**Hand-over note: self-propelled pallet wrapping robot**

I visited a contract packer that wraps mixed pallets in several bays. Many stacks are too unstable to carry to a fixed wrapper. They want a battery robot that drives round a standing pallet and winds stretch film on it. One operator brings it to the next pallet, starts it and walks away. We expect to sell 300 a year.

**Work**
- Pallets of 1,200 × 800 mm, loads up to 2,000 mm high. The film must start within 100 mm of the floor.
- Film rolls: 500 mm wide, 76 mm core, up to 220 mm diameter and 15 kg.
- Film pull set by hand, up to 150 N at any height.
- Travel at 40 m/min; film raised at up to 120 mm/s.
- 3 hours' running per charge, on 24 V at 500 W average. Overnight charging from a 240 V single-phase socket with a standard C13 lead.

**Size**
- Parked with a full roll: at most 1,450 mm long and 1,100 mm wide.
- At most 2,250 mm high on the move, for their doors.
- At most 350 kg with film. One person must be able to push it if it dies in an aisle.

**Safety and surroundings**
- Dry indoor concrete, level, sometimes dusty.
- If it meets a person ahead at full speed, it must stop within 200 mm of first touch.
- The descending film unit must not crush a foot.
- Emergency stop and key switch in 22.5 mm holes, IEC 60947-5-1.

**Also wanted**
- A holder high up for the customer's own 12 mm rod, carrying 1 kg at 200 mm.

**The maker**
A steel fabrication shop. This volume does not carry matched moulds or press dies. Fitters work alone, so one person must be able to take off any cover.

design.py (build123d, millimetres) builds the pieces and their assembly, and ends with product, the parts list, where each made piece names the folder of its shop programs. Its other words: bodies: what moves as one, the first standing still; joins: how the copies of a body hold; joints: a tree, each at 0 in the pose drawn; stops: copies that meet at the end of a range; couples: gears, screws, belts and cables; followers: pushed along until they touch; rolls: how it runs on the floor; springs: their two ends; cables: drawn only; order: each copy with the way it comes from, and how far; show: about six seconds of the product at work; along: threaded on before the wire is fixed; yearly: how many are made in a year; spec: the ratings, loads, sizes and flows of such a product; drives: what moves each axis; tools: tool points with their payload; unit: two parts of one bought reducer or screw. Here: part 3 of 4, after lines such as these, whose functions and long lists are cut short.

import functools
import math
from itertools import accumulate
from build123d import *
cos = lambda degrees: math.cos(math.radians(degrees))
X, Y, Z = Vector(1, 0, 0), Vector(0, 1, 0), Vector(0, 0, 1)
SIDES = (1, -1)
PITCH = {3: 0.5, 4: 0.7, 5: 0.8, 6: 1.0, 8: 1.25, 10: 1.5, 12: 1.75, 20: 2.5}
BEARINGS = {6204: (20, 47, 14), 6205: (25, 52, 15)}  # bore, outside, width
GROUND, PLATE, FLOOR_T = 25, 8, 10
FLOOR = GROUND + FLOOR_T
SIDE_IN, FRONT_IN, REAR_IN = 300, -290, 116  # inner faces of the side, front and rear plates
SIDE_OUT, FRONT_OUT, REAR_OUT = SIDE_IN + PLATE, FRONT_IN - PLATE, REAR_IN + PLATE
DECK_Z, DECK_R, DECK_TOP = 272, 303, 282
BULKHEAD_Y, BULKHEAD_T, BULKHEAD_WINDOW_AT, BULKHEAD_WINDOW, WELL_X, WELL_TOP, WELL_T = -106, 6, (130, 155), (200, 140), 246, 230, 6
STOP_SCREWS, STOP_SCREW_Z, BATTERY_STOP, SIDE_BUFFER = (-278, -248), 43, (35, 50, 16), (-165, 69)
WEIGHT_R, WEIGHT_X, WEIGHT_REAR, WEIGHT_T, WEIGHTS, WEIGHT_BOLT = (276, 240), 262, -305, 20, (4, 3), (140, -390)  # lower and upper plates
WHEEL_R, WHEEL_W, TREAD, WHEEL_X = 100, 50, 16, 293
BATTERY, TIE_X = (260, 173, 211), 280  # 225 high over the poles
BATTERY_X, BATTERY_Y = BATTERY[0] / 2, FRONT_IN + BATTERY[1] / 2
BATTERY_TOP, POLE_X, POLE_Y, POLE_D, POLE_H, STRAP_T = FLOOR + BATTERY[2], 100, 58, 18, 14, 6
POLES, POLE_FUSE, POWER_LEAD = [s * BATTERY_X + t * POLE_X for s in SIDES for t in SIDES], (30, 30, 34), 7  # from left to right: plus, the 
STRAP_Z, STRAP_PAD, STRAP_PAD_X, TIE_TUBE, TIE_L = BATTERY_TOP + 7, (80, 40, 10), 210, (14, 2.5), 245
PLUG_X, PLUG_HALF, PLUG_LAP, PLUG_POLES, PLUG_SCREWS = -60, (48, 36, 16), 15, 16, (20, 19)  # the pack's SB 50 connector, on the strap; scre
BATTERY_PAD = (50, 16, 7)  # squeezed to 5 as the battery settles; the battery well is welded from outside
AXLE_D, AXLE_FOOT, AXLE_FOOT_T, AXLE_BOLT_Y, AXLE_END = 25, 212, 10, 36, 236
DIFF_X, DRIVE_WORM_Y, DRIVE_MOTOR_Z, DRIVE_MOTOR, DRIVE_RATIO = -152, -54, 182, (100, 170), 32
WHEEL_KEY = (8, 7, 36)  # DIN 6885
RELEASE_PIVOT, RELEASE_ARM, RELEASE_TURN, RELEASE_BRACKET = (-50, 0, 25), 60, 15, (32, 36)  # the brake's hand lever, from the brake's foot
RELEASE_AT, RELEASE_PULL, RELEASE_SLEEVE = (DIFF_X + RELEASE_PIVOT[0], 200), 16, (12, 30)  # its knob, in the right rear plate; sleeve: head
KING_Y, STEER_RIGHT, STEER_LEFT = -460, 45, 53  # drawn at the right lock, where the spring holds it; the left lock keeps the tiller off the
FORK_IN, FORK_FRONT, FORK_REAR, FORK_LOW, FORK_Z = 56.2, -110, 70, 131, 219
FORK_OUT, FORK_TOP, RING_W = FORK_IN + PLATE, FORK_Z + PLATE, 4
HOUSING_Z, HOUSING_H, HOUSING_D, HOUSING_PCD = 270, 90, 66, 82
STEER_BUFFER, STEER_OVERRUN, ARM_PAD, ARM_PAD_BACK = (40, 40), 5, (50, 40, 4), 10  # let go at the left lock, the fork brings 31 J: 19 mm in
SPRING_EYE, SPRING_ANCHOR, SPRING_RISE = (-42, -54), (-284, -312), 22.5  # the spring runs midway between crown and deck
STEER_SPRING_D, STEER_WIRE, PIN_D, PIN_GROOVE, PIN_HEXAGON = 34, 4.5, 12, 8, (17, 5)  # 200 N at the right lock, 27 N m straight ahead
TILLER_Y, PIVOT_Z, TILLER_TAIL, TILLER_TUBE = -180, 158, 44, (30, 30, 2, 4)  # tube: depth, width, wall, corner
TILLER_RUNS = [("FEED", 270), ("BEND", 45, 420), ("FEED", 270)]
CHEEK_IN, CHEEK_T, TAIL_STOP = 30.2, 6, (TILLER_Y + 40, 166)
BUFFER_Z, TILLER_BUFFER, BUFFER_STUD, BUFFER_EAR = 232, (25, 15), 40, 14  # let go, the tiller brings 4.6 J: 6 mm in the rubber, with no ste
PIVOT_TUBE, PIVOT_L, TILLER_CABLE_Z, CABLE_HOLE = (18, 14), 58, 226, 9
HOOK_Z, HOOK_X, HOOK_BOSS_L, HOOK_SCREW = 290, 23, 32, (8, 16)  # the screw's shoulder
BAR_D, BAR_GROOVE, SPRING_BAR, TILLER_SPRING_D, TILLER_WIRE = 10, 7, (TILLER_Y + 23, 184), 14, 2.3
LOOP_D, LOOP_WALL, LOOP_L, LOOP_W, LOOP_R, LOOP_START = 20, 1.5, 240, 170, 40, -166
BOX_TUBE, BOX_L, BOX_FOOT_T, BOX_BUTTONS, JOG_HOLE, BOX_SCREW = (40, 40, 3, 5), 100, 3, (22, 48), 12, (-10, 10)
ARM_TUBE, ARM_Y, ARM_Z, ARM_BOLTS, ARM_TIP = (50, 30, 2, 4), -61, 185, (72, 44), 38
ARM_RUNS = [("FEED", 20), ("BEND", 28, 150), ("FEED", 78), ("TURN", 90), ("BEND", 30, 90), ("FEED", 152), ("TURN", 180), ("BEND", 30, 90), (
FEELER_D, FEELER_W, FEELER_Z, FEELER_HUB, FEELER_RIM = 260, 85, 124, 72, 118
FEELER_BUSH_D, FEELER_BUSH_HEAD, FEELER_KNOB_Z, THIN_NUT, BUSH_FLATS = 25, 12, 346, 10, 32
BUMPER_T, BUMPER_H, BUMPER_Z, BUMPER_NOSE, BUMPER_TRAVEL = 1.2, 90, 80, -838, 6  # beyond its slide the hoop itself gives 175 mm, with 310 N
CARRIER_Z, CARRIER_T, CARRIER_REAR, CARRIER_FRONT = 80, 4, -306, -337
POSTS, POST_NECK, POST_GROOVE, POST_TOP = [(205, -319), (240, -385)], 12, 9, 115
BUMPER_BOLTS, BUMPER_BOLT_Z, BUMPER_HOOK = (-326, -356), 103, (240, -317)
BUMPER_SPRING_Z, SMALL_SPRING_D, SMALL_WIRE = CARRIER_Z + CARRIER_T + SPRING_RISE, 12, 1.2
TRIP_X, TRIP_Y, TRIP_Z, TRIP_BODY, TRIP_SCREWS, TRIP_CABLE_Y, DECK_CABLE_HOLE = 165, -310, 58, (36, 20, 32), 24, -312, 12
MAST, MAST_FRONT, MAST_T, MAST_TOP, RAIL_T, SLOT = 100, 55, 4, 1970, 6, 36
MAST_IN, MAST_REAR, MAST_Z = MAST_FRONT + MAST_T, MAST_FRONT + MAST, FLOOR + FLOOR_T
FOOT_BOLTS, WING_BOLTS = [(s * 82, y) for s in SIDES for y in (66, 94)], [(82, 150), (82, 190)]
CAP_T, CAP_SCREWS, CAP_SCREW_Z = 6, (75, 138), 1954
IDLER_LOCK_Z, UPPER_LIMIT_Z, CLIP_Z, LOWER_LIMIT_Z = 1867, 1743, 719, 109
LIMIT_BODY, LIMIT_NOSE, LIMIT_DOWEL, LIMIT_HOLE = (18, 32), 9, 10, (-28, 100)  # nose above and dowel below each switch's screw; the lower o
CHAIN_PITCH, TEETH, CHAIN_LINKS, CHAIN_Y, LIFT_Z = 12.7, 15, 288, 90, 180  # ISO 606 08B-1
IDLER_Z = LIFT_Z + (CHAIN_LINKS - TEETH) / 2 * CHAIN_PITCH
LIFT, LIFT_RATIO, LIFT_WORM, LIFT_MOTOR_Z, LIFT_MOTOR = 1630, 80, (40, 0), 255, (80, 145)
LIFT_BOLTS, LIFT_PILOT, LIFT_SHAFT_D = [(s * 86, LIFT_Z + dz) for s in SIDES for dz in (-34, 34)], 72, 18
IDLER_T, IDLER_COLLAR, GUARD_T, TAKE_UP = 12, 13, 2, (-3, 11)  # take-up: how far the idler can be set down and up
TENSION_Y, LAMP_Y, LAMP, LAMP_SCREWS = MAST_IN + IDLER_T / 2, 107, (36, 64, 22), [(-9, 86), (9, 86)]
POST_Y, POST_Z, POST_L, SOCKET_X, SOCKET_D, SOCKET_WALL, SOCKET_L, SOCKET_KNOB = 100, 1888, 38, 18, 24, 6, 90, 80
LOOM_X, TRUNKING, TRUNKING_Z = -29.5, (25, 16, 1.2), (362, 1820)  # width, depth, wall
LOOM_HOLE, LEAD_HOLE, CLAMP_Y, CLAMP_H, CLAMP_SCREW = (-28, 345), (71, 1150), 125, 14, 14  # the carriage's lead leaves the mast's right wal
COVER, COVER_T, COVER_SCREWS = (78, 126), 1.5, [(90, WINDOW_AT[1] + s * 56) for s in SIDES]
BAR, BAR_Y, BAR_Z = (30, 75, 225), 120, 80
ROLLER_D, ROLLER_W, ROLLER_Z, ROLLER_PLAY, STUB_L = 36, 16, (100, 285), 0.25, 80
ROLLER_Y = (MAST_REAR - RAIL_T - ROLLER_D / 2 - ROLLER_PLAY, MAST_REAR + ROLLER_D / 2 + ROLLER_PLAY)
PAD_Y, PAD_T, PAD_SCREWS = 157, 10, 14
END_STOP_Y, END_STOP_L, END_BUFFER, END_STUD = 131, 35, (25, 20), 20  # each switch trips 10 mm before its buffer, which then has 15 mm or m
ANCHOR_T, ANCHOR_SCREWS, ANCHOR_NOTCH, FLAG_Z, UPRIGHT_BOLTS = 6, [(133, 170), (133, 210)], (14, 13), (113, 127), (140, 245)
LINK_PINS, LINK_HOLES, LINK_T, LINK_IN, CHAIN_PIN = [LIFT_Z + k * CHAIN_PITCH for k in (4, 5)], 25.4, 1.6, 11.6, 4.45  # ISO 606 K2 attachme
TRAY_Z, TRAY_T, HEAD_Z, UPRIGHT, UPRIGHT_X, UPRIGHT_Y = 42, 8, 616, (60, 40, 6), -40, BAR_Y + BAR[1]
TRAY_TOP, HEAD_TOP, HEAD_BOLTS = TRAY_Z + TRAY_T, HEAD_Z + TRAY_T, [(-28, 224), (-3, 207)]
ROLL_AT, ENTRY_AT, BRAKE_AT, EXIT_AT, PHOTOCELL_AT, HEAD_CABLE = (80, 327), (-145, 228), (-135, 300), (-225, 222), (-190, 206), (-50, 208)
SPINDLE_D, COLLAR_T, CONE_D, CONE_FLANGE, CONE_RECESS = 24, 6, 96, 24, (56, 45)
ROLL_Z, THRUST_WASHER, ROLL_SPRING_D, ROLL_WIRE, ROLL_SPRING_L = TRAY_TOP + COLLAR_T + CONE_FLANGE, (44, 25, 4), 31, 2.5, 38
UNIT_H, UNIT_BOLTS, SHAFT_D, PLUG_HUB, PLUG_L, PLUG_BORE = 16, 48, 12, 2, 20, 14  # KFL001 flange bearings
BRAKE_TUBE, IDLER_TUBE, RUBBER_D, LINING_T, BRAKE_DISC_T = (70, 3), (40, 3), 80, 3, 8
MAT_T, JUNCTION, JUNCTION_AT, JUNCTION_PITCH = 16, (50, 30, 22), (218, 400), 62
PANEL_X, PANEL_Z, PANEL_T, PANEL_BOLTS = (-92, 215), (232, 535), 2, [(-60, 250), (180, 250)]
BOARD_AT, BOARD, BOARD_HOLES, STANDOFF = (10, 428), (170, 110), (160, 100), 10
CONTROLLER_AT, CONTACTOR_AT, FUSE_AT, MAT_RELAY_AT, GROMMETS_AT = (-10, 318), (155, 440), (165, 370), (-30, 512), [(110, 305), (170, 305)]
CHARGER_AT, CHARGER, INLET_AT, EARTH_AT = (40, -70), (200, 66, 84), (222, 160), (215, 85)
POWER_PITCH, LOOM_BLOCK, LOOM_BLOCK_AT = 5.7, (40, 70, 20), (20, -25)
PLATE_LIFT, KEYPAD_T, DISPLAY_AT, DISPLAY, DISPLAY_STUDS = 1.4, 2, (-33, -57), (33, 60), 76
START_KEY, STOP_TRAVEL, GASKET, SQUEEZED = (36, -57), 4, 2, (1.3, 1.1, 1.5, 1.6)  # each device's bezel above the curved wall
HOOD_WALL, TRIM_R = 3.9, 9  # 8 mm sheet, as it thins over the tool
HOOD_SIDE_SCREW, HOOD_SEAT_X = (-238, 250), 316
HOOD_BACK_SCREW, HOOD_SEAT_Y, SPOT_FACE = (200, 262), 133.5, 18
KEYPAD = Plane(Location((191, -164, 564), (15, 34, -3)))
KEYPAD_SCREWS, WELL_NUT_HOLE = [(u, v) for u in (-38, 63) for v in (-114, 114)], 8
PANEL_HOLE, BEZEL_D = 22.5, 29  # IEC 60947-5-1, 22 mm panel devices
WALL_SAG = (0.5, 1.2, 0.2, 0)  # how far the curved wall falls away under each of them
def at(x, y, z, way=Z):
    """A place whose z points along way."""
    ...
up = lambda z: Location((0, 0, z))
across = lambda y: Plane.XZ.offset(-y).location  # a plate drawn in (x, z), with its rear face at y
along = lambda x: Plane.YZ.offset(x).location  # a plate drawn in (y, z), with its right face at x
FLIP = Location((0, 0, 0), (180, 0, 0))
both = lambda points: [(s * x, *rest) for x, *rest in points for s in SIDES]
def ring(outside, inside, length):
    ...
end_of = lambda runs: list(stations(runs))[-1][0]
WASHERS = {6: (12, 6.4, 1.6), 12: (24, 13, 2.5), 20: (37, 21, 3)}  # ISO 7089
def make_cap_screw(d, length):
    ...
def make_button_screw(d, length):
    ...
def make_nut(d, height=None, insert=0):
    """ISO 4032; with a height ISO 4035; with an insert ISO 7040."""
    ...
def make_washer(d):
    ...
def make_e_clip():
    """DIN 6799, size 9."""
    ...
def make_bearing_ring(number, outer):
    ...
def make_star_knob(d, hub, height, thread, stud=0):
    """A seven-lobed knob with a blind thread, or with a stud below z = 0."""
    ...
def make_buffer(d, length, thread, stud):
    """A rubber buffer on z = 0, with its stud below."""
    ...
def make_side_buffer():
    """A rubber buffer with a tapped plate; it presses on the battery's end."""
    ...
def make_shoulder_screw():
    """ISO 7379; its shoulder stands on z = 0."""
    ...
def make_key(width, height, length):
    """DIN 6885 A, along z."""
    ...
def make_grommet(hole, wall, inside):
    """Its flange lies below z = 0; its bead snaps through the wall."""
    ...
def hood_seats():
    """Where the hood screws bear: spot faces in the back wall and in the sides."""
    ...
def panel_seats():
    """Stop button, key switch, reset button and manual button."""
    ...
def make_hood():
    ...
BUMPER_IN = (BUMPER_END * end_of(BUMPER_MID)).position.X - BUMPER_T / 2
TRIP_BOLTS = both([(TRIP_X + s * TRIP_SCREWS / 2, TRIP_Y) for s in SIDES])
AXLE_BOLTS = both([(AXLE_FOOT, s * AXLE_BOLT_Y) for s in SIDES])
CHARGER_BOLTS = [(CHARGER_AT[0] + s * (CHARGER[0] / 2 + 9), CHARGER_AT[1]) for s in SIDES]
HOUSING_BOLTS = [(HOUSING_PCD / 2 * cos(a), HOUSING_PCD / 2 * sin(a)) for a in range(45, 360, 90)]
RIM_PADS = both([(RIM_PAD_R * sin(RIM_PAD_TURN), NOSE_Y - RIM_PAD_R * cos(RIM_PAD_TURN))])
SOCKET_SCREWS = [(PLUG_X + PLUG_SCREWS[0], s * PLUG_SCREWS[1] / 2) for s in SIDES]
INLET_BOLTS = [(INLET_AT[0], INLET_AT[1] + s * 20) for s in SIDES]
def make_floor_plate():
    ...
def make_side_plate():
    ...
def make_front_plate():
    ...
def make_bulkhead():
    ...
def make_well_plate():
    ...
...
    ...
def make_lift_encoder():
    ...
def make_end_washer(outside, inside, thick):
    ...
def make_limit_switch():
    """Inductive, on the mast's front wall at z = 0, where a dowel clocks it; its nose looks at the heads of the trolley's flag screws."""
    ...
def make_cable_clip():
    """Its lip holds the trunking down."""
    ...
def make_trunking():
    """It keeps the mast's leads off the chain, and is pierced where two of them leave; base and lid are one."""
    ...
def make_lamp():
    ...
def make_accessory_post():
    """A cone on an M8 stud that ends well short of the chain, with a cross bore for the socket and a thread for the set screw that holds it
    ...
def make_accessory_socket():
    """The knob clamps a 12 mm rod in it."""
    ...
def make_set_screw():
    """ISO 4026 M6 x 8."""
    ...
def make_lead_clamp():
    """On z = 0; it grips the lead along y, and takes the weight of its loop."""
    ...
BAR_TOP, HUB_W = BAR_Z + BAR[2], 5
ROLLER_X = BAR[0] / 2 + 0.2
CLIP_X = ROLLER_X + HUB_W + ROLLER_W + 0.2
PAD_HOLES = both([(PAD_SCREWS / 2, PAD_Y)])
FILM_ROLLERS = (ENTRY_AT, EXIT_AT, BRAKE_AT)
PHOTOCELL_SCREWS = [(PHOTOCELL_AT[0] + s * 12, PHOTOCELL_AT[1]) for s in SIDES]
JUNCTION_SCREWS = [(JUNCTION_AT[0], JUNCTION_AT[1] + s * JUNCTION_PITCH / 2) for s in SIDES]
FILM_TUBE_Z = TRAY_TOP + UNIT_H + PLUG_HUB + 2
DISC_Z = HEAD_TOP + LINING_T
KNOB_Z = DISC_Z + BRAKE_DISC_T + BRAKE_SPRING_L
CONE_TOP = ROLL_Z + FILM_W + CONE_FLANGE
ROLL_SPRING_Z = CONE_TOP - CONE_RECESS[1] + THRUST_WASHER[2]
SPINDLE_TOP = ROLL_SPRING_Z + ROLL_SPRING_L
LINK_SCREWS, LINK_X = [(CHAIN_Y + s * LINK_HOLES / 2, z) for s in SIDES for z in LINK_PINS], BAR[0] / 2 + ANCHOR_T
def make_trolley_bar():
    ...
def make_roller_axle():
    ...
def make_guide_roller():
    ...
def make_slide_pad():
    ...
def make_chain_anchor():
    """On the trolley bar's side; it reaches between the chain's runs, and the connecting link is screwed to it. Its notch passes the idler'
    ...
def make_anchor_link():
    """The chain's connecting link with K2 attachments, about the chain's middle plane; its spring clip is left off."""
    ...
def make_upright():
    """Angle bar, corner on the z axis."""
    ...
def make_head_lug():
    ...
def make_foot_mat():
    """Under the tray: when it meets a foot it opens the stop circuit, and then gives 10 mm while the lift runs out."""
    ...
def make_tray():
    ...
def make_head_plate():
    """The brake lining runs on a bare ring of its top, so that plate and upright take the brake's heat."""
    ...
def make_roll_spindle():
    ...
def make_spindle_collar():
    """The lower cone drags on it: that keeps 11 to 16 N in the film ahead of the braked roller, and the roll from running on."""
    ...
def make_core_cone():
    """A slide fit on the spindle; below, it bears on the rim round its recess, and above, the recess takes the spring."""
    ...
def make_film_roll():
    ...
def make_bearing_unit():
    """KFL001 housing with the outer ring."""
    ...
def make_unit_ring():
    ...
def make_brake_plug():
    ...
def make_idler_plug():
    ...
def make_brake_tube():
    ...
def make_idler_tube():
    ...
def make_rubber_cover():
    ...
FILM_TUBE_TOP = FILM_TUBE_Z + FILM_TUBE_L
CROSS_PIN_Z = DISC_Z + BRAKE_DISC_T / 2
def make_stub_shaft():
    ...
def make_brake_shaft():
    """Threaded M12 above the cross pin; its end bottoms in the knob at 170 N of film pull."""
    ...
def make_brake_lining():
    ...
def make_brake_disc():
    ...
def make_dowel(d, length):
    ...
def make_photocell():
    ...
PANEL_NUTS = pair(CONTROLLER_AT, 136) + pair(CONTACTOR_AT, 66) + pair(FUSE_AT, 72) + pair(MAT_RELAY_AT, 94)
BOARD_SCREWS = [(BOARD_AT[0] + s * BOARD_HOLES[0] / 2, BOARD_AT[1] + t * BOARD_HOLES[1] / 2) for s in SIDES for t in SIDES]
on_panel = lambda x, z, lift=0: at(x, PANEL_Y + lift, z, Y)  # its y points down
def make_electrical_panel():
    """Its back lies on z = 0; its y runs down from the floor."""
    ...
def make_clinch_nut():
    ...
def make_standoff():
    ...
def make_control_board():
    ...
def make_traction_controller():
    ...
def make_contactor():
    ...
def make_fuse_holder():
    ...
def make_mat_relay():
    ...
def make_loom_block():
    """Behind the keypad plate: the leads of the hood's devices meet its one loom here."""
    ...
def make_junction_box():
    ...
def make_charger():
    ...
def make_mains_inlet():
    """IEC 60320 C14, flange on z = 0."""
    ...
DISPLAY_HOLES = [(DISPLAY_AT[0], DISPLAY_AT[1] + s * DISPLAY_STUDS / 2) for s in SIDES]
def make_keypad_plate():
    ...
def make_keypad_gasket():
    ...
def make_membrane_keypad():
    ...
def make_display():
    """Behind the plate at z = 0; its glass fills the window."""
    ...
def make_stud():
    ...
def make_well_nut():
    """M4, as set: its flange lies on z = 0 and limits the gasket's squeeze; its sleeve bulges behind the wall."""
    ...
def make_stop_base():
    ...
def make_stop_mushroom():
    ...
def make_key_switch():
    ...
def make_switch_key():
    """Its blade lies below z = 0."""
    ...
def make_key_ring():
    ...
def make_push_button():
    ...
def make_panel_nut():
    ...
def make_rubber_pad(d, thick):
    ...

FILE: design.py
def make_rubber_washer(outside, inside, thick):
    return ring(outside, inside, thick)


# ---------------------------------------------------------------- where the links stand
point = lambda place, *xyz: (place * Location(xyz)).position
axis_of = lambda place, way=Z: point(place, *way) - place.position
FORK = Location((0, KING_Y, 0), (0, 0, -STEER_RIGHT))
TILLER = FORK * Plane((0, TILLER_Y, TILLER_FOOT), x_dir=Y, z_dir=Z).location
GRIP = TILLER * end_of(TILLER_RUNS)
ARM = FORK * Plane((-FORK_OUT - PLATE, ARM_Y, ARM_Z), x_dir=-Y, z_dir=-X).location
FEELER = Location((*tuple((ARM * ARM_SPINDLE).position)[:2], 0))
STRIKE = ARM * end_of(ARM_RUNS[:3]) * Plane((-ARM_TUBE[0] / 2, 0, -ARM_PAD_BACK), x_dir=Z, z_dir=-X).location
STEER_STOP = STRIKE * up(ARM_PAD[2] + STEER_BUFFER[1]) * FLIP
SEAT_MITRE = STEER_RIGHT - ARM_RUNS[1][1]
SEAT_L = (FRONT_OUT - STEER_STOP.position.Y) / cos(SEAT_MITRE)
DRIVE = at(DIFF_X, DRIVE_WORM_Y, DRIVE_MOTOR_Z)
LEVER = DRIVE * up(DRIVE_MOTOR[1]) * Location(RELEASE_PIVOT)
RELEASE = at(RELEASE_AT[0], REAR_OUT, RELEASE_AT[1], Y)
BATTERY_SOCKET = at(PLUG_X, BATTERY_Y, STRAP_Z + STRAP_T + PLUG_HALF[2] / 2)
BATTERY_PLUG = BATTERY_SOCKET * Location((2 * PLUG_HALF[0] - PLUG_LAP, 0, 0), (0, 180, 0))
END_STOPS = [at(0, END_STOP_Y, z, way) for z, way in ((MAST_Z, Z), (MAST_TOP, -Z))]
TILLER_STOP = FORK * at(0, TILLER_Y + TILLER_TUBE[0] / 2 + TILLER_BUFFER[1], BUFFER_Z, -Y)
GEARBOX = Plane((0, LIFT_FACE, LIFT_Z), x_dir=-X, z_dir=Y).location
SPROCKET = GEARBOX * up(CHAIN_Y - LIFT_FACE)
IDLER = at(0, CHAIN_Y, IDLER_Z, Y)
POST = at(MAST / 2, POST_Y, POST_Z, X)
SOCKET = POST * at(-36, 0, SOCKET_X, X)
KEYS_AT = KEYPAD.location * up(PLATE_LIFT)
SEATS = [seat.location for seat in panel_seats()]
BACK_SEATS = [seat * up(-HOOD_WALL - GASKET - sag) for seat, sag in zip(SEATS, WALL_SAG)]
BEZELS = [seat * up(gap) for seat, gap in zip(SEATS, SQUEEZED)]
KEY_SWITCH = BEZELS[1] * up(17)
KEY_RING = KEY_SWITCH * Location((0, 0, 25), (0, 18, 0)) * Location((12.3, 0, 0))
HUBS = [at(s * WHEEL_X, 0, WHEEL_R, X * s) for s in SIDES]
FRONT_X = (RING_W + WHEEL_W) / 2
FRONT_HUBS = [FORK * at(s * FRONT_X, 0, WHEEL_R, X * s) for s in SIDES]
FRONT_BEARINGS = [hub * up(z) for hub in FRONT_HUBS for z in (WHEEL_W / 2 - BEARINGS[6204][2], -WHEEL_W / 2)]
KING_BEARINGS = [at(0, KING_Y, z) for z in (HOUSING_Z, HOUSING_TOP - BEARINGS[6205][2])]
CONES = [at(*ROLL_AT, ROLL_Z - CONE_FLANGE), at(*ROLL_AT, CONE_TOP, -Z)]
UNITS = [at(*xy, z, way) for z, way in ((TRAY_TOP, Z), (HEAD_Z, -Z)) for xy in FILM_ROLLERS]
ROLLERS = [at(s * ROLLER_X, y, z, X * s) for y in ROLLER_Y for z in ROLLER_Z for s in SIDES]
PLUGS = [at(*xy, z, way) for xy in FILM_ROLLERS for z, way in ((FILM_TUBE_Z, -Z), (FILM_TUBE_TOP, Z))]


def hooks(a, b, first, second):
    """The ends of a tension spring as it is drawn: at the near faces of two pins of these diameters. Its hooks reach on round them, in their grooves."""
    way = (Vector(b) - Vector(a)).normalized()
    return Vector(a) + way * first / 2, Vector(b) - way * second / 2

STEER_HOOKS = hooks((*SPRING_ANCHOR, FORK_TOP + SPRING_RISE), point(FORK, *SPRING_EYE, FORK_TOP + SPRING_RISE), PIN_D, PIN_D)
tiller_hooks = lambda s: hooks(point(FORK, s * HOOK_X, *SPRING_BAR), point(FORK, s * HOOK_X, TILLER_Y, HOOK_Z), BAR_D, HOOK_SCREW[0] + TILLER_WIRE)
bumper_hooks = lambda s: hooks((s * POSTS[1][0], POSTS[1][1], BUMPER_SPRING_Z), (s * BUMPER_HOOK[0], BUMPER_HOOK[1], BUMPER_SPRING_Z), POST_NECK, PIN_D)
# How much longer each spring is inside its two hooks than it is drawn
STEER_REACH, TILLER_REACH, BUMPER_REACH = PIN_D + PIN_GROOVE, (BAR_D + BAR_GROOVE) / 2 + HOOK_SCREW[0] + TILLER_WIRE / 2, (POST_NECK + POST_GROOVE + PIN_D + PIN_GROOVE) / 2
spanning = lambda a, b, pin=Z: Plane(a, z_dir=b - a, x_dir=pin.cross(b - a)).location

if __name__ == "__main__":
    cap, button, lock_nut = make_cap_screw, make_button_screw, lambda d: make_nut(d, insert=0.3 * d)
    assembly = Compound(children=[
        up(GROUND) * make_floor_plate(),  # Floor plate
        *[along(x) * make_side_plate() for x in (SIDE_IN, -SIDE_OUT)],  # Side plate
        across(FRONT_IN) * make_front_plate(),  # Front plate
        across(BULKHEAD_Y) * make_bulkhead(),  # Bulkhead
        *[along(x) * make_well_plate() for x in (WELL_X, -WELL_X - WELL_T)],  # Well plate
        across(REAR_OUT) * make_left_rear_plate(),  # Left rear plate
        Plane((0, REAR_IN, 0), x_dir=-X, z_dir=Y).location * make_right_rear_plate(),  # Right rear plate
        up(DECK_Z) * make_deck(),  # Deck
        STEER_STOP * make_buffer_seat(),  # Buffer seat
        STEER_STOP * make_buffer(*STEER_BUFFER, 8, 12),  # Steering buffer
        *[up(DECK_TOP + n * WEIGHT_T) * make_nose_weight() for n in range(WEIGHTS[0])],  # Nose weight
        *[up(DECK_TOP + n * WEIGHT_T) * make_top_weight() for n in range(WEIGHTS[0], sum(WEIGHTS))],  # Top weight
        *[at(x, y, DECK_TOP + sum(WEIGHTS) * WEIGHT_T) * cap(10, 150) for x, y in both([WEIGHT_BOLT])],  # Weight screw
        *[at(s * TRIP_X, TRIP_CABLE_Y, DECK_TOP, -Z) * make_grommet(DECK_CABLE_HOLE, DECK_TOP - DECK_Z, 5) for s in SIDES],  # Deck grommet
        *[at(x, y, FLOOR) * make_guide_post() for x, y in both(POSTS)],  # Guide post
        *[at(s * BATTERY_X, BATTERY_Y, FLOOR) * make_battery() for s in SIDES],  # Battery
        *[at(POLES[n], BATTERY_Y + POLE_Y, BATTERY_TOP) * make_pole_cover() for n in (0, 1, 3)],  # Pole cover
        at(POLES[2], BATTERY_Y + POLE_Y, BATTERY_TOP) * make_pole_fuse(),  # Pole fuse
        *[Location((s * (SIDE_IN - BATTERY_STOP[0] / 2), sum(STOP_SCREWS) / 2, STOP_SCREW_Z), (0, 0, 90 + 90 * s)) * make_battery_stop() for s in SIDES],  # Battery stop
        *[at(s * SIDE_OUT, y, STOP_SCREW_Z, X * s) * button(6, 16) for s in SIDES for y in STOP_SCREWS],  # Battery stop screw
        *[at(s * SIDE_IN, *SIDE_BUFFER, X * -s) * make_side_buffer() for s in SIDES],  # Side buffer
        *[at(s * SIDE_OUT, *SIDE_BUFFER, X * s) * button(6, 16) for s in SIDES],  # Side buffer screw
        at(0, BATTERY_Y, STRAP_Z) * make_battery_strap(),  # Battery strap
        BATTERY_SOCKET * make_battery_socket(),  # Battery socket
        BATTERY_PLUG * make_battery_plug(),  # Battery plug
        *[at(x, BATTERY_Y + y, STRAP_Z + STRAP_T + PLUG_HALF[2]) * cap(3, 20) for x, y in SOCKET_SCREWS],  # Socket screw
        *[at(s * STRAP_PAD_X, BATTERY_Y, STRAP_Z, -Z) * make_foam_pad(*STRAP_PAD) for s in SIDES],  # Strap pad
        *[place * make_foam_pad(*BATTERY_PAD) for s in SIDES for place in (at(s * (SIDE_IN - BATTERY_STOP[0]), sum(STOP_SCREWS) / 2, STOP_SCREW_Z, X * -s), at(s * BATTERY_X, BULKHEAD_Y - BULKHEAD_T, STOP_SCREW_Z + 2, -Y))],  # Battery pad
        *[at(s * TIE_X, BATTERY_Y, FLOOR) * make_tie_spacer() for s in SIDES],  # Tie spacer
        *[at(s * TIE_X, BATTERY_Y, GROUND + TIE_L) * make_tie_rod() for s in SIDES],  # Tie rod
        *[at(s * TIE_X, BATTERY_Y, STRAP_Z + STRAP_T) * lock_nut(8) for s in SIDES],  # Tie nut

        up(WHEEL_R) * make_transaxle_housing(),  # Transaxle housing
        DRIVE * make_drive_motor(),  # Drive motor
        DRIVE * make_drive_rotor(),  # Drive rotor
        DRIVE * up(DRIVE_MOTOR[1]) * make_drive_brake(),  # Drive brake and encoder
        LEVER * make_brake_lever(),  # Brake lever
        RELEASE * make_release_sleeve(),  # Release sleeve
        RELEASE * make_release_knob(),  # Release knob
        HUBS[0] * up(SHAFT_END - WHEEL_X) * make_left_half_shaft(),  # Left half shaft
        HUBS[1] * up(SHAFT_END - WHEEL_X) * make_right_half_shaft(),  # Right half shaft
        *[at(x, y, FLOOR + AXLE_FOOT_T) * cap(10, 20) for x, y in AXLE_BOLTS],  # Transaxle screw
        *[hub * Location((AXLE_D / 2 - 4, 0, KEY_X - WHEEL_X)) * make_key(*WHEEL_KEY) for hub in HUBS],  # Wheel key
        *[hub * make_wheel_hub() for hub in HUBS],  # Wheel hub
        *[hub * make_rear_wheel() for hub in HUBS],  # Rear wheel
        *[hub * make_tread() for hub in HUBS],  # Rear tread
        *[hub * up(HUB_FACE) * make_end_washer(28, 9, 3) for hub in HUBS],  # Wheel washer
        *[hub * up(HUB_FACE + 3) * button(8, 16) for hub in HUBS],  # Wheel screw

        at(0, BUMPER_NOSE, BUMPER_Z, Y) * make_bumper_strip(),  # Bumper strip
        up(CARRIER_Z) * make_bumper_carrier(),  # Bumper carrier
        *[at(s * (BUMPER_IN + BUMPER_T), y, BUMPER_BOLT_Z, X * s) * button(6, 16) for s in SIDES for y in BUMPER_BOLTS],  # Bumper screw
        *[at(s * (BUMPER_IN - CARRIER_T), y, BUMPER_BOLT_Z, X * -s) * lock_nut(6) for s in SIDES for y in BUMPER_BOLTS],  # Bumper nut
        *[at(x, y, CARRIER_Z + CARRIER_T) * make_washer(12) for x, y in both(POSTS)],  # Post washer
        *[at(x, y, POST_CLIP_Z) * Location((0, 0, 0), (0, 0, 90)) * make_e_clip() for x, y in both(POSTS)],  # Post clip
        *[place * make_spring_pin() for place in (*(at(x, y, CARRIER_Z + CARRIER_T) for x, y in both([BUMPER_HOOK])), at(*SPRING_ANCHOR, DECK_Z, -Z), FORK * at(*SPRING_EYE, FORK_TOP))],  # Spring pin
        *[place * lock_nut(8) for place in (*(at(x, y, CARRIER_Z, -Z) for x, y in both([BUMPER_HOOK])), at(*SPRING_ANCHOR, DECK_TOP), FORK * at(*SPRING_EYE, FORK_Z, -Z))],  # Spring pin nut
        *[spanning(*bumper_hooks(s)) * make_bumper_spring() for s in SIDES],  # Bumper spring
        *[at(s * TRIP_X, TRIP_Y, FLOOR) * make_trip_switch() for s in SIDES],  # Trip switch
        *[at(s * TRIP_X, CARRIER_FRONT - CARRIER_T, TRIP_Z, Y) * make_trip_plunger() for s in SIDES],  # Trip plunger
        *[at(x, y, FLOOR + TRIP_BODY[2]) * cap(4, 40) for x, y in TRIP_BOLTS],  # Trip switch screw

        at(0, KING_Y, HOUSING_Z) * make_kingpin_housing(),  # Kingpin housing
        *[at(x, KING_Y + y, DECK_TOP + 10) * cap(8, 20) for x, y in HOUSING_BOLTS],  # Housing screw
        *[place * make_bearing_ring(6205, True) for place in KING_BEARINGS],  # Kingpin bearing outer
        *[place * make_bearing_ring(6205, False) for place in KING_BEARINGS],  # Kingpin bearing inner
        KING_BEARINGS[0] * up(BEARINGS[6205][2]) * make_kingpin_spacer(),  # Kingpin spacer
        FORK * up(HOUSING_TOP) * make_kingpin_washer(),  # Kingpin washer
        FORK * up(HOUSING_TOP + RING_W) * lock_nut(20),  # Kingpin nut
        FORK * up(FORK_Z) * make_kingpin(),  # Kingpin
        *[FORK * at(0, 0, z, way) * make_cable_bush() for z, way in ((FORK_Z + 2, -Z), (HOUSING_TOP + 29, Z))],  # Cable bush
        FORK * up(FORK_Z) * make_fork_crown(),  # Fork crown
        FORK * up(FORK_TOP) * make_crown_disc(),  # Crown disc
        FORK * at(*LOCK_AT, FORK_Z + 2) * make_lock_pin(),  # Lock pin
        FORK * along(FORK_IN) * make_left_fork_plate(),  # Left fork plate
        FORK * along(-FORK_OUT) * make_right_fork_plate(),  # Right fork plate
        FORK * across(FORK_FRONT) * make_fork_front(),  # Fork front
        *[FORK * along(x) * make_cheek() for x in (CHEEK_IN, -CHEEK_IN - CHEEK_T)],  # Cheek
        FORK * at(0, *SPRING_BAR, X) * make_spring_bar(),  # Spring bar
        *[place * make_grommet(CABLE_HOLE, PLATE, 5) for place in (FORK * at(FORK_CABLE[0], FORK_FRONT - PLATE, FORK_CABLE[1], Y), at(*HEAD_CABLE, HEAD_TOP, -Z))],  # Plate grommet
        FORK * at(-FORK_IN, 0, WHEEL_R, X) * make_front_axle(),  # Front axle
        *[FORK * at(s * FORK_OUT, 0, WHEEL_R, X * s) * button(8, 20) for s in SIDES],  # Front axle screw
        *[FORK * at(k * 2 * FRONT_X - RING_W / 2, 0, WHEEL_R, X) * make_axle_ring() for k in (1, 0, -1)],  # Axle ring
        *[hub * make_front_wheel() for hub in FRONT_HUBS],  # Front wheel
        *[hub * make_tread() for hub in FRONT_HUBS],  # Front tread
        *[place * make_bearing_ring(6204, True) for place in FRONT_BEARINGS],  # Wheel bearing outer
        *[place * make_bearing_ring(6204, False) for place in FRONT_BEARINGS],  # Wheel bearing inner
        *[hub * up(BEARINGS[6204][2] - WHEEL_W / 2) * make_wheel_spacer() for hub in FRONT_HUBS],  # Wheel spacer
        spanning(*STEER_HOOKS) * make_steering_spring(),  # Steering spring

        *[FORK * at(-CHEEK_IN, y, z, X) * make_cheek_pin() for y, z in ((TILLER_Y, PIVOT_Z), TAIL_STOP)],  # Cheek pin
        *[FORK * at(s * (CHEEK_IN + CHEEK_T), y, z, X * s) * cap(6, 16) for y, z in ((TILLER_Y, PIVOT_Z), TAIL_STOP) for s in SIDES],  # Cheek pin screw
        TILLER_STOP * make_buffer(*TILLER_BUFFER, 8, BUFFER_STUD),  # Tiller buffer
        *[place * make_nut(8) for place in (FORK * at(0, FORK_FRONT - PLATE, BUFFER_Z, -Y), *END_STOPS)],  # Buffer nut
        TILLER * make_tiller(),  # Tiller
        TILLER * at(0, -PIVOT_L / 2, TILLER_TAIL, Y) * make_pivot_tube(),  # Pivot tube
        FORK * at(-HOOK_BOSS_L / 2, TILLER_Y, HOOK_Z, X) * make_hook_boss(),  # Hook boss
        *[FORK * at(s * HOOK_BOSS_L / 2, TILLER_Y, HOOK_Z, X * s) * make_shoulder_screw() for s in SIDES],  # Hook screw
        *[FORK * at(s * PIVOT_L / 2, TILLER_Y, PIVOT_Z, X * s) * make_pivot_bush() for s in SIDES],  # Pivot bush
        *[spanning(*tiller_hooks(s), axis_of(FORK, X)) * make_tiller_spring() for s in SIDES],  # Tiller spring
        FORK * at(-TILLER_TUBE[1] / 2, TILLER_Y, TILLER_CABLE_Z, X) * make_grommet(CABLE_HOLE, TILLER_TUBE[2], 5),  # Tiller grommet
        *[GRIP * Plane((0, s * TILLER_TUBE[1] / 2, LOOP_START), x_dir=Z, z_dir=Y * s).location * make_handle_loop() for s in SIDES],  # Handle loop
        GRIP * make_box_foot(),  # Box foot
        GRIP * up(BOX_FOOT_T) * make_button_box(),  # Button box
        GRIP * up(BOX_FOOT_T + BOX_L) * make_box_plug(),  # Box plug
        *[GRIP * at(BOX_TUBE[0] / 2, 0, BOX_FOOT_T + z, X) * make_jog_button() for z in BOX_BUTTONS],  # Jog button
        *[GRIP * at(BOX_SCREW[0], s * BOX_TUBE[1] / 2, BOX_FOOT_T + BOX_SCREW[1], Y * s) * button(4, 6) for s in SIDES],  # Box screw

        ARM * make_feeler_arm(),  # Feeler arm
        FORK * along(-FORK_OUT - PLATE) * Location((ARM_Y, ARM_Z)) * make_arm_flange(),  # Arm flange
        ARM * end_of(ARM_RUNS) * make_arm_cap(),  # Arm cap
        STRIKE * make_arm_pad(),  # Arm pad
        *[FORK * at(-FORK_OUT - PLATE, ARM_Y + y, ARM_Z + z, -X) * cap(8, 16) for y, z in ARM_HOLES],  # Arm screw
        FEELER * up(ARM_TOP - ARM_TUBE[1]) * make_feeler_bush(),  # Feeler bush
        FEELER * up(ARM_TOP) * make_nut(20, THIN_NUT),  # Feeler lock nut
        FEELER * up(FEELER_FOOT) * make_feeler_spindle(),  # Feeler spindle
        FEELER * up(FEELER_KNOB_Z) * make_star_knob(60, 26, 36, 12),  # Feeler knob
        *[FEELER * up(z) * make_nut(20, THIN_NUT) for z in (FEELER_Z + FEELER_HUB / 2, FEELER_Z - FEELER_HUB / 2 - THIN_NUT)],  # Feeler wheel nut
        FEELER * up(FEELER_Z) * make_feeler_sleeve(),  # Feeler bearing sleeve
        FEELER * up(FEELER_Z) * make_feeler_rim(),  # Feeler rim
        FEELER * up(FEELER_Z) * make_feeler_tyre(),  # Feeler tyre

        at(0, MAST_FRONT, 0, Y) * make_mast_channel(),  # Mast channel
        *[at(s * (MAST + SLOT) / 4, RAIL_Y + RAIL_T / 2, MAST_Z) * make_rail() for s in SIDES],  # Rail
        along(MAST / 2) * make_window_cover(),  # Window cover
        *[at(MAST / 2 + COVER_T, y, z, X) * button(4, 6) for y, z in COVER_SCREWS],  # Cover screw
        up(FLOOR) * make_mast_foot(),  # Mast foot
        *[place * make_mast_wing() for place in (across(REAR_IN), Plane((0, REAR_IN - FLOOR_T, 0), x_dir=-X, z_dir=Y).location)],  # Mast wing
        GEARBOX * make_motor_plate(),  # Motor plate
        *[at(x, y, MAST_Z) * cap(10, 20) for x, y in FOOT_BOLTS],  # Mast foot screw
        *[at(x, REAR_OUT, z, Y) * cap(10, 20) for x, z in both(WING_BOLTS)],  # Mast wing screw
        Plane((0, 0, MAST_TOP + CAP_T), x_dir=-X, z_dir=-Z).location * make_mast_cap(),  # Mast cap
        *[at(s * MAST / 2, y, CAP_SCREW_Z, X * s) * button(6, 10) for s in SIDES for y in CAP_SCREWS],  # Mast cap screw
        at(0, LAMP_Y, MAST_TOP + CAP_T) * make_lamp(),  # Warning lamp
        *[at(x, y, MAST_TOP, -Z) * cap(4, 16) for x, y in LAMP_SCREWS],  # Lamp screw
        *[place * up(END_STOP_L - END_BUFFER[1]) * make_buffer(*END_BUFFER, 8, END_STUD) for place in END_STOPS],  # End buffer
        GEARBOX * make_lift_gearbox(),  # Lift gearbox
        GEARBOX * make_lift_shaft(),  # Lift shaft
        at(*LIFT_WORM, LIFT_MOTOR_Z) * make_lift_motor(),  # Lift motor
        at(*LIFT_WORM, LIFT_MOTOR_Z) * make_lift_rotor(),  # Lift rotor
        at(*LIFT_WORM, LIFT_MOTOR_Z + LIFT_MOTOR[1]) * make_lift_encoder(),  # Lift encoder
        *[at(x, LIFT_FACE - PLATE, z, -Y) * cap(8, 16) for x, z in LIFT_BOLTS],  # Gearbox screw
        GEARBOX * Location((LIFT_SHAFT_D / 2 - 3.5, 0, (LIFT_SEAT + LIFT_END) / 2 - LIFT_FACE)) * make_key(*LIFT_KEY),  # Sprocket key
        SPROCKET * make_drive_sprocket(),  # Drive sprocket
        *[SPROCKET * up(SPROCKET_W / 2 + z) * make_end_washer(22, 6.6, 2) for z in (0, 2, 4)],  # Sprocket washer
        SPROCKET * up(SPROCKET_W / 2 + 6) * make_sprocket_guard(),  # Sprocket guard
        SPROCKET * up(SPROCKET_W / 2 + 6 + GUARD_T) * cap(6, 20),  # Sprocket screw
        SPROCKET * make_chain(),  # Chain
        across(MAST_IN + IDLER_T) * make_idler_plate(),  # Idler plate
        IDLER * make_idler_sprocket(),  # Idler sprocket
        IDLER * make_idler_sleeve(),  # Idler sleeve
        IDLER * up(IDLER_COLLAR) * make_idler_guard(),  # Idler guard
        IDLER * up(IDLER_COLLAR + GUARD_T) * button(10, 45),  # Idler screw
        at(0, TENSION_Y, MAST_TOP + CAP_T) * button(6, 35),  # Tension screw
        at(0, MAST_FRONT, IDLER_LOCK_Z, -Y) * button(6, 25),  # Idler lock screw
        at(0, MAST_IN + IDLER_T, IDLER_LOCK_Z, Y) * make_end_washer(22, 6.6, 2),  # Idler washer
        at(0, MAST_IN + IDLER_T + 2, IDLER_LOCK_Z, Y) * lock_nut(6),  # Idler lock nut
        at(LOOM_HOLE[0], MAST_FRONT, LOOM_HOLE[1], Y) * make_grommet(20, MAST_T, 16),  # Mast grommet
        *[at(0, MAST_FRONT, z, -Y) * button(6, 16) for z in (UPPER_LIMIT_Z, CLIP_Z, LOWER_LIMIT_Z)],  # Mast front screw
        *[at(0, MAST_IN, z, Y) * make_limit_switch() for z in LIMITS],  # Limit switch
        *[at(0, MAST_FRONT, z - LIMIT_DOWEL, Y) * make_dowel(4, 8) for z in LIMITS],  # Switch dowel
        at(LOOM_X, MAST_IN + TRUNKING[1] / 2, TRUNKING_Z[0]) * make_trunking(),  # Trunking
        at(0, MAST_IN, CLIP_Z, Y) * make_cable_clip(),  # Cable clip
        *[place * make_grommet(CABLE_HOLE, MAST_T, 5) for place in (at(-MAST / 2, *LEAD_HOLE, X), at(LIMIT_HOLE[0], MAST_FRONT, LIMIT_HOLE[1], Y))],  # Lead grommet
        Plane((-MAST / 2, CLAMP_Y, LEAD_HOLE[1]), x_dir=Z, z_dir=-X).location * make_lead_clamp(),  # Lead clamp
        at(-MAST / 2 - 4, CLAMP_Y, LEAD_HOLE[1] + CLAMP_SCREW, -X) * cap(4, 8),  # Lead clamp screw
        POST * make_accessory_post(),  # Accessory post
        at(MAST_INSIDE, POST_Y, POST_Z, -X) * make_nut(8, 4),  # Accessory post nut
        SOCKET * make_accessory_socket(),  # Accessory socket
        POST * up(POST_L) * make_set_screw(),  # Socket set screw
        SOCKET * at(0, SOCKET_D / 2 + 9, SOCKET_KNOB, Y) * make_star_knob(25, 12, 16, 6, 15),  # Accessory knob
        SOCKET * at(0, SOCKET_D / 2, SOCKET_KNOB, Y) * make_nut(6),  # Accessory knob nut

        at(0, BAR_Y + BAR[1] / 2, BAR_Z) * make_trolley_bar(),  # Trolley bar
        *[at(0, y, z, X) * make_roller_axle() for y in ROLLER_Y for z in ROLLER_Z],  # Roller axle
        *[place * make_guide_roller() for place in ROLLERS],  # Guide roller
        *[place * up(CLIP_X - ROLLER_X) * make_e_clip() for place in ROLLERS],  # Roller clip
        *[at(0, PAD_Y, z) * make_slide_pad() for z in (BAR_TOP, BAR_Z - PAD_T)],  # Slide pad
        *[at(x, y, z, way) * cap(5, 20) for z, way in ((BAR_TOP + PAD_T, Z), (BAR_Z - PAD_T, -Z)) for x, y in PAD_HOLES],  # Pad screw
        *[at(0, BAR_Y, z, -Y) * cap(8, 12) for z in FLAG_Z],  # Flag screw
        along(BAR[0] / 2) * make_chain_anchor(),  # Chain anchor
        *[at(LINK_X, y, z, X) * cap(8, 16) for y, z in ANCHOR_SCREWS],  # Anchor screw
        at(0, CHAIN_Y, 0) * make_anchor_link(),  # Anchor link
        *[at(LINK_X + LINK_T, y, z, X) * cap(4, 8) for y, z in LINK_SCREWS],  # Link screw
        up(TRAY_Z) * make_tray(),  # Tray

        up(TRAY_Z - MAT_T) * make_foot_mat(),  # Foot mat
        Plane((UPRIGHT_X, *JUNCTION_AT), x_dir=Z, z_dir=-X).location * make_junction_box(),  # Junction box
        *[at(UPRIGHT_X - 4, y, z, -X) * cap(4, 10) for y, z in JUNCTION_SCREWS],  # Junction box screw
        at(UPRIGHT_X, UPRIGHT_Y, TRAY_TOP) * make_upright(),  # Upright
        up(HEAD_Z - FLOOR_T) * make_head_lug(),  # Head lug
        *[at(0, UPRIGHT_Y + UPRIGHT[2], z, Y) * cap(10, 20) for z in UPRIGHT_BOLTS],  # Upright screw
        up(HEAD_Z) * make_head_plate(),  # Head plate
        *[at(x, y, HEAD_TOP) * cap(8, 16) for x, y in HEAD_BOLTS],  # Head plate screw
        at(*ROLL_AT, TRAY_TOP + COLLAR_T) * make_roll_spindle(),  # Roll spindle
        at(*ROLL_AT, TRAY_Z, -Z) * cap(10, 30),  # Roll spindle screw
        at(*ROLL_AT, TRAY_TOP) * make_spindle_collar(),  # Spindle collar
        *[place * make_core_cone() for place in CONES],  # Core cone
        at(*ROLL_AT, ROLL_Z) * make_film_roll(),  # Film roll
        at(*ROLL_AT, ROLL_SPRING_Z - THRUST_WASHER[2]) * make_end_washer(*THRUST_WASHER),  # Thrust washer
        at(*ROLL_AT, ROLL_SPRING_Z) * make_roll_spring(),  # Roll spring
        at(*ROLL_AT, SPINDLE_TOP) * make_end_washer(34, 11, 3),  # Roll washer
        at(*ROLL_AT, SPINDLE_TOP + 3) * make_star_knob(40, 20, 26, 10, 20),  # Roll knob
        *[place * make_bearing_unit() for place in UNITS],  # Flange bearing
        *[place * make_unit_ring() for place in UNITS],  # Flange bearing ring
        *[place * at(s * UNIT_BOLTS / 2, 0, 6) * cap(6, 12) for place in UNITS for s in SIDES],  # Flange bearing screw
        at(*BRAKE_AT, FILM_TUBE_Z) * make_brake_tube(),  # Brake tube
        at(*BRAKE_AT, FILM_TUBE_Z) * make_rubber_cover(),  # Rubber cover
        *[place * make_brake_plug() for place in PLUGS[4:]],  # Brake plug
        PLUGS[5] * make_brake_shaft(),  # Brake shaft
        *[at(*xy, FILM_TUBE_Z) * make_idler_tube() for xy in FILM_ROLLERS[:2]],  # Idler tube
        *[place * make_idler_plug() for place in PLUGS[:4]],  # Idler plug
        *[place * make_stub_shaft() for place in PLUGS[:5]],  # Stub shaft
        at(*BRAKE_AT, HEAD_TOP) * make_brake_lining(),  # Brake lining
        at(*BRAKE_AT, CROSS_PIN_Z, X) * up(-12) * make_dowel(4, 24),  # Cross pin
        at(*BRAKE_AT, DISC_Z) * make_brake_disc(),  # Brake disc
        at(*BRAKE_AT, DISC_Z + BRAKE_DISC_T) * make_brake_spring(),  # Brake spring
        at(*BRAKE_AT, KNOB_Z) * make_star_knob(60, 30, 36, 12),  # Brake knob
        at(*PHOTOCELL_AT, HEAD_TOP) * make_photocell(),  # Photocell
        *[at(x, y, HEAD_TOP + 30) * cap(4, 35) for x, y in PHOTOCELL_SCREWS],  # Photocell screw

        at(0, BULKHEAD_Y, 0, Y) * make_electrical_panel(),  # Electrical panel
        *[on_panel(x, z) * cap(6, 8) for x, z in PANEL_BOLTS],  # Panel screw
        *[at(x, BULKHEAD_Y, z, -Y) * make_clinch_nut() for x, z in PANEL_NUTS],  # Clinch nut
        *[at(x, BULKHEAD_Y, z, Y) * make_standoff() for x, z in BOARD_SCREWS],  # Standoff
        *[at(x, BULKHEAD_Y, z, Y) * make_grommet(40, PANEL_T, 32) for x, z in GROMMETS_AT],  # Grommet
        on_panel(*BOARD_AT, STANDOFF) * make_control_board(),  # Control board
        *[on_panel(x, z, STANDOFF + 1.6) * cap(3, 10) for x, z in BOARD_SCREWS],  # Board screw
        on_panel(*CONTROLLER_AT) * make_traction_controller(),  # Traction controller
        on_panel(*CONTACTOR_AT) * make_contactor(),  # Contactor
        on_panel(*FUSE_AT) * make_fuse_holder(),  # Main fuse
        on_panel(*MAT_RELAY_AT) * make_mat_relay(),  # Mat relay
        *[on_panel(x, z, 4) * cap(4, 10) for x, z in PANEL_NUTS],  # Device screw
        at(*CHARGER_AT, FLOOR) * make_charger(),  # Charger
        *[at(x, y, FLOOR + 4) * cap(6, 12) for x, y in CHARGER_BOLTS],  # Charger screw
        at(INLET_AT[0], REAR_OUT, INLET_AT[1], Y) * make_mains_inlet(),  # Mains inlet
        *[at(x, REAR_OUT + 3, z, Y) * cap(3, 10) for x, z in INLET_BOLTS],  # Inlet screw
        at(*EARTH_AT, FLOOR) * make_washer(6),  # Earth washer
        at(*EARTH_AT, FLOOR + WASHERS[6][2]) * cap(6, 10),  # Earth stud

        make_hood(),  # Hood
        *[at(s * SIDE_OUT, *HOOD_SIDE_SCREW, X * s) * make_rubber_washer(18, 6.4, 5) for s in SIDES],  # Side pad
        *[at(x, y, DECK_TOP) * make_rubber_pad(12, 4.5) for x, y in RIM_PADS],  # Rim pad
        *[at(x, REAR_OUT, z, Y) * make_rubber_washer(18, 6.4, 7) for x, z in both([HOOD_BACK_SCREW])],  # Back spacer
        *[seat.location * make_washer(6) for seat in hood_seats()],  # Hood washer
        *[seat.location * up(WASHERS[6][2]) * button(6, 20) for seat in hood_seats()],  # Hood screw
        KEYS_AT * up(-GASKET) * make_keypad_gasket(),  # Keypad gasket
        KEYS_AT * make_keypad_plate(),  # Keypad plate
        KEYS_AT * up(KEYPAD_T) * make_membrane_keypad(),  # Membrane keypad
        KEYS_AT * Location(DISPLAY_AT) * make_display(),  # Display
        KEYS_AT * Location(LOOM_BLOCK_AT) * make_loom_block(),  # Loom block
        *[KEYS_AT * at(u, v, KEYPAD_T, -Z) * make_stud() for u, v in DISPLAY_HOLES],  # Display stud
        *[KEYS_AT * at(u, v, -4, -Z) * make_nut(3) for u, v in DISPLAY_HOLES],  # Display nut
        *[KEYS_AT * at(u, v, KEYPAD_T) * button(4, 16) for u, v in KEYPAD_SCREWS],  # Keypad screw
        *[KEYS_AT * at(u, v, -PLATE_LIFT) * make_well_nut() for u, v in KEYPAD_SCREWS],  # Well nut
        *[place * make_rubber_washer(BEZEL_D, 22, GASKET) for place in [bezel * up(-GASKET) for bezel in BEZELS] + BACK_SEATS],  # Device gasket
        BEZELS[0] * make_stop_base(),  # Stop button
        BEZELS[0] * up(12 + STOP_TRAVEL) * make_stop_mushroom(),  # Stop mushroom
        BEZELS[1] * make_key_switch(),  # Key switch
        *[bezel * make_push_button() for bezel in BEZELS[2:]],  # Push button
        *[seat * up(-7) * make_panel_nut() for seat in BACK_SEATS],  # Device nut
        *[place * make_switch_key() for place in (KEY_SWITCH, KEY_RING * Plane((37.2, 0, 0), x_dir=Z, z_dir=-X).location)],  # Switch key
        KEY_RING * make_key_ring(),  # Key ring
    ])

# ---------------------------------------------------------------- pieces
S235, FREE, SPRING, DX51 = "mild steel S235", "free-cutting steel 11SMnPb30", "spring steel", "galvanised steel DX51D"
ALU, SHEET_ALU, POM = "aluminium 6061-T6", "aluminium 5052-H32", "acetal (POM)"
BLUE, GREY, PLATED = "#1c4a80 paint", "#34373b paint", "zinc steel"
TRANSAXLE = "transaxle gearbox 32:1 with differential, 24 V 300 W 2100 rpm motor, 4 N m brake with hand release and release switch, and encoder"
DRIVE_WHEEL = "drive wheel 200 x 50, polyamide on a steel hub, polyurethane tread, keyed bore 25"
RELEASE_CABLE, BATTERY_CONNECTOR = "push-pull cable with twist-lock T-knob, M12 sleeve", "two-pole battery connector SB 50, 24 V 120 A, both halves"
GEARMOTOR = "worm gearbox 80:1, self-locking, with 24 V 200 W motor and encoder"


def made(material, finish, *names, **more):
    return {name: {"folder": name.lower().replace(" ", "_"), "material": material, "finish": finish, **more} for name in names}


def standard(what, *names):
    return {name: {"bought": what, **({} if what.startswith(("BEARING", "ISO2338")) else {"finish": PLATED})} for name in names}


def unit(what, name, material, finish, grams, *threads, **more):
    return {name: {"bought": what, "material": material, "finish": finish, "grams": grams, **({"threads": list(threads)} if threads else {}), **more}}


def thread(d, start, end, male=False, at=(0, 0), pitch=None):
    """Along the piece's z."""
    return {"male": male, "d": d, "pitch": pitch or PITCH[d], "from": [*at, start], "to": [*at, end]}


M22 = thread(22, 0, -18, True, pitch=1.5)
PIECES = {
    **made(S235, BLUE, "Floor plate", threads=[thread(8, 0, FLOOR_T, at=place) for place in both([(TIE_X, BATTERY_Y)])]),
    **made(S235, BLUE, "Side plate", "Front plate", "Bulkhead", "Well plate", "Left rear plate", "Right rear plate", "Deck", "Buffer seat", "Guide post",
           "Fork crown", "Crown disc", "Kingpin", "Lock pin", "Left fork plate", "Right fork plate", "Fork front", "Cheek", "Spring bar", "Tiller", "Pivot tube", "Hook boss", "Handle loop", "Box foot",
           "Feeler arm", "Arm flange", "Arm cap", "Arm pad", "Mast channel", "Rail", "Mast foot", "Mast wing", "Motor plate", "Mast cap"),
    **made(S235, BLUE, "Button box", threads=[{"male": False, "d": JOG_HOLE, "pitch": 1, "from": [BOX_TUBE[0] / 2, 0, z], "to": [BOX_TUBE[0] / 2 - BOX_TUBE[2], 0, z]} for z in BOX_BUTTONS]),
    **made(S235, GREY, "Tray", "Upright", "Head lug", "Head plate"),
    **made(S235, "black paint", "Bumper carrier", "Nose weight", "Top weight", "Battery strap"),
    **made(S235, PLATED, "Battery stop", "Tie spacer", "Idler plate", "Trolley bar", "Chain anchor", "Spindle collar", "Brake disc"),
    **made(S235, "#3a3d42 paint", "Accessory socket"),
    **made(FREE, PLATED, "Spring pin", "Kingpin housing", "Kingpin spacer", "Kingpin washer", "Axle ring", "Wheel spacer", "Cheek pin", "Front axle", "Roller axle",
           "Roll spindle", "Stub shaft"),
    **made(FREE, PLATED, "Brake shaft", threads=[thread(12, KNOB_Z + 20 - FILM_TUBE_TOP, KNOB_Z - 9 - FILM_TUBE_TOP, True)]),
    **made(FREE, PLATED, "Feeler bush", threads=[thread(20, -FEELER_BUSH_HEAD, 29.7)]),
    **made(FREE, PLATED, "Feeler spindle", threads=[thread(20, 0, FEELER_KNOB_Z - FEELER_FOOT, True)]),
    **made(ALU, "#3a3d42 paint", "Accessory post"),
    **made(ALU, "aluminium", "Brake plug", "Idler plug", "Brake tube", "Idler tube"),
    **made(POM, "white plastic", "Guide roller", "Slide pad", "Core cone"),
    **made(SPRING, "black paint", "Bumper strip"),
    **made(SPRING, PLATED, "Steering spring", "Tiller spring", "Bumper spring", "Brake spring", "Roll spring"),
    **made("phenolic laminate", "#6b4a2b plastic", "Brake lining"),
    **made(DX51, PLATED, "Electrical panel", "Sprocket guard", "Idler guard", "Window cover"),
    **made("FR4", "green", "Control board"),
    **made("ABS", "#f2d500 plastic", "Hood"),
    **made(SHEET_ALU, "black paint", "Keypad plate"),
    **made("foam", "black rubber", "Keypad gasket"),

    **standard("ISO4762 M3x10", "Board screw", "Inlet screw"), **standard("ISO4762 M3x20", "Socket screw"),
    **standard("ISO4762 M4x8", "Link screw", "Lead clamp screw"), **standard("ISO4762 M4x10", "Device screw", "Junction box screw"), **standard("ISO4762 M4x16", "Lamp screw"), **standard("ISO4762 M4x35", "Photocell screw"), **standard("ISO4762 M4x40", "Trip switch screw"),
    **standard("ISO4762 M5x20", "Pad screw"),
    **standard("ISO4762 M6x8", "Panel screw"), **standard("ISO4762 M6x10", "Earth stud"), **standard("ISO4762 M6x12", "Flange bearing screw", "Charger screw"),
    **standard("ISO4762 M6x16", "Cheek pin screw"), **standard("ISO4762 M6x20", "Sprocket screw"),
    **standard("ISO4762 M8x12", "Flag screw"), **standard("ISO4762 M8x16", "Arm screw", "Gearbox screw", "Head plate screw", "Anchor screw"), **standard("ISO4762 M8x20", "Housing screw"),
    **standard("ISO4762 M10x20", "Transaxle screw", "Mast foot screw", "Mast wing screw", "Upright screw"), **standard("ISO4762 M10x30", "Roll spindle screw"), **standard("ISO4762 M10x150", "Weight screw"),
    **standard("ISO7380 M4x6", "Cover screw", "Box screw"), **standard("ISO7380 M6x10", "Mast cap screw"), **standard("ISO7380 M6x25", "Idler lock screw"), **standard("ISO7380 M6x16", "Mast front screw", "Battery stop screw", "Bumper screw"),
    **standard("ISO7380 M10x45", "Idler screw"), "Side buffer screw": {"bought": "ISO7380 M6x16", "finish": "blackened steel"},
    **standard("ISO7380 M6x20", "Hood screw"), **standard("ISO7380 M6x35", "Tension screw"), **standard("ISO7380 M8x16", "Wheel screw"), **standard("ISO7380 M8x20", "Front axle screw"), **standard("ISO7380 M4x16", "Keypad screw"),
    **standard("ISO4026 M6x8", "Socket set screw"), **standard("ISO4032 M3", "Display nut"), **standard("ISO4032 M6", "Accessory knob nut"), **standard("ISO4032 M8", "Buffer nut"),
    **standard("ISO4035 M8", "Accessory post nut"), **standard("ISO4035 M20", "Feeler lock nut", "Feeler wheel nut"),
    **standard("ISO7040 M6", "Bumper nut", "Idler lock nut"), **standard("ISO7040 M8", "Tie nut", "Spring pin nut"), **standard("ISO7040 M20", "Kingpin nut"),
    **standard("ISO7089 M6", "Earth washer", "Hood washer"), **standard("ISO7089 M12", "Post washer"), **standard("DIN6799 9", "Post clip", "Roller clip"),
    **standard(f"ROD M8x{TIE_L}", "Tie rod"), **standard("ISO2338 4x24", "Cross pin"), "Switch dowel": {"bought": "ISO2338 4x8", "finish": BLUE},  # flush outside, and painted over
    **standard("CLINCH M4", "Clinch nut"), **standard("STANDOFF M3x12", "Standoff"), **standard("STUD M3x10", "Display stud"),
    **standard("BEARING 6205", "Kingpin bearing outer", "Kingpin bearing inner"), **standard("BEARING 6204", "Wheel bearing outer", "Wheel bearing inner"),

    **unit("lead gel battery 12 V 80 Ah, BCI group 24", "Battery", "PP", "#45484c plastic", 24000),
    **unit("battery pole cover", "Pole cover", "rubber", "black rubber", 8),
    **unit("battery pole fuse 58 V 100 A, with pole clamp and insulating cover", "Pole fuse", "PA6", "black plastic", 70),
    **unit(BATTERY_CONNECTOR, "Battery socket", "PC", "#b3261e plastic", 45), **unit(BATTERY_CONNECTOR, "Battery plug", "PC", "#b3261e plastic", 45),
    **unit(TRANSAXLE, "Transaxle housing", "aluminium A380", "aluminium", 4800),
    **unit(TRANSAXLE, "Drive motor", "steel", "black paint", 3600),
    **unit(TRANSAXLE, "Drive rotor", "steel", "steel", 2900),
    **unit(TRANSAXLE, "Drive brake and encoder", "steel", "black paint", 1100),
    **unit(TRANSAXLE, "Brake lever", "steel", PLATED, 60),
    **unit(RELEASE_CABLE, "Release sleeve", "steel", PLATED, 35, thread(12, 0, -RELEASE_SLEEVE[1], True)), **unit(RELEASE_CABLE, "Release knob", "PA6", "black plastic", 25),
    **unit(TRANSAXLE, "Left half shaft", "steel", "steel", 2300, thread(8, 0, -18)),
    **unit(TRANSAXLE, "Right half shaft", "steel", "steel", 2100, thread(8, 0, -18)),
    **unit("shoulder screw ISO 7379 8 x 16, M6", "Hook screw", "steel", PLATED, 13, thread(6, 0, -11, True)),
    **unit("parallel key DIN 6885 A 8 x 7 x 36", "Wheel key", "steel", "steel", 15),
    **unit("parallel key DIN 6885 A 6 x 6 x 18", "Sprocket key", "steel", "steel", 5),
    **unit("washer ISO 7094 M8", "Wheel washer", "steel", PLATED, 13), **unit("washer ISO 7094 M10", "Roll washer", "steel", PLATED, 19), **unit("washer ISO 7089 M24", "Thrust washer", "steel", PLATED, 32),
    **unit("washer ISO 7094 M6", "Sprocket washer", "steel", PLATED, 5), **unit("washer ISO 7094 M6", "Idler washer", "steel", PLATED, 5),
    **unit(DRIVE_WHEEL, "Wheel hub", "steel", PLATED, 440),
    **unit(DRIVE_WHEEL, "Rear wheel", "PA6", "#e4e2d8 plastic", 1015),
    **unit(DRIVE_WHEEL, "Rear tread", "TPU", "#2f6c9e plastic", 540),
    **unit("wheel 200 x 50, polyamide with polyurethane tread, seats for 6204", "Front wheel", "PA6", "#e4e2d8 plastic", 1020),
    **unit("wheel 200 x 50, polyamide with polyurethane tread, seats for 6204", "Front tread", "TPU", "#2f6c9e plastic", 540),
    **unit("foam wheel 3.00-4 with steel rim and ball bearings, bore 20", "Feeler tyre", "PU", "#e3c93a plastic", 850),
    **unit("foam wheel 3.00-4 with steel rim and ball bearings, bore 20", "Feeler rim", "steel", PLATED, 520),
    **unit("foam wheel 3.00-4 with steel rim and ball bearings, bore 20", "Feeler bearing sleeve", "steel", "steel", 160),
    **unit("plunger limit switch, normally closed, 24 V 5 A, 7 mm travel", "Trip switch", "zinc", "black plastic", 70),
    **unit("plunger limit switch, normally closed, 24 V 5 A, 7 mm travel", "Trip plunger", "steel", "steel", 8),
    **unit("rubber buffer 40 x 40, 55 Shore A, M8 x 12 stud", "Steering buffer", "rubber", "black rubber", 85, thread(8, 0, -12, True)),
    **unit("rubber buffer 25 x 15, 70 Shore A, M8 x 40 stud", "Tiller buffer", "rubber", "black rubber", 32, thread(8, 0, -BUFFER_STUD, True)),
    **unit("rubber buffer 25 x 20, 70 Shore A, M8 x 20 stud", "End buffer", "rubber", "black rubber", 27, thread(8, 0, -END_STUD, True)),
    **unit("rubber buffer 20 x 40, tapped M6", "Side buffer", "rubber", "black rubber", 22, thread(6, 0, 10)),
    **unit("flanged plain bearing 12 x 14 x 12", "Pivot bush", "sintered bronze", "bronze", 5),
    **unit("tube plug 40 x 40", "Box plug", "LDPE", "black plastic", 9),
    **unit("push button with M12 x 1 barrel, normally open, 24 V 2 A", "Jog button", "brass", "steel", 10, thread(12, 0, -10, True, pitch=1)),
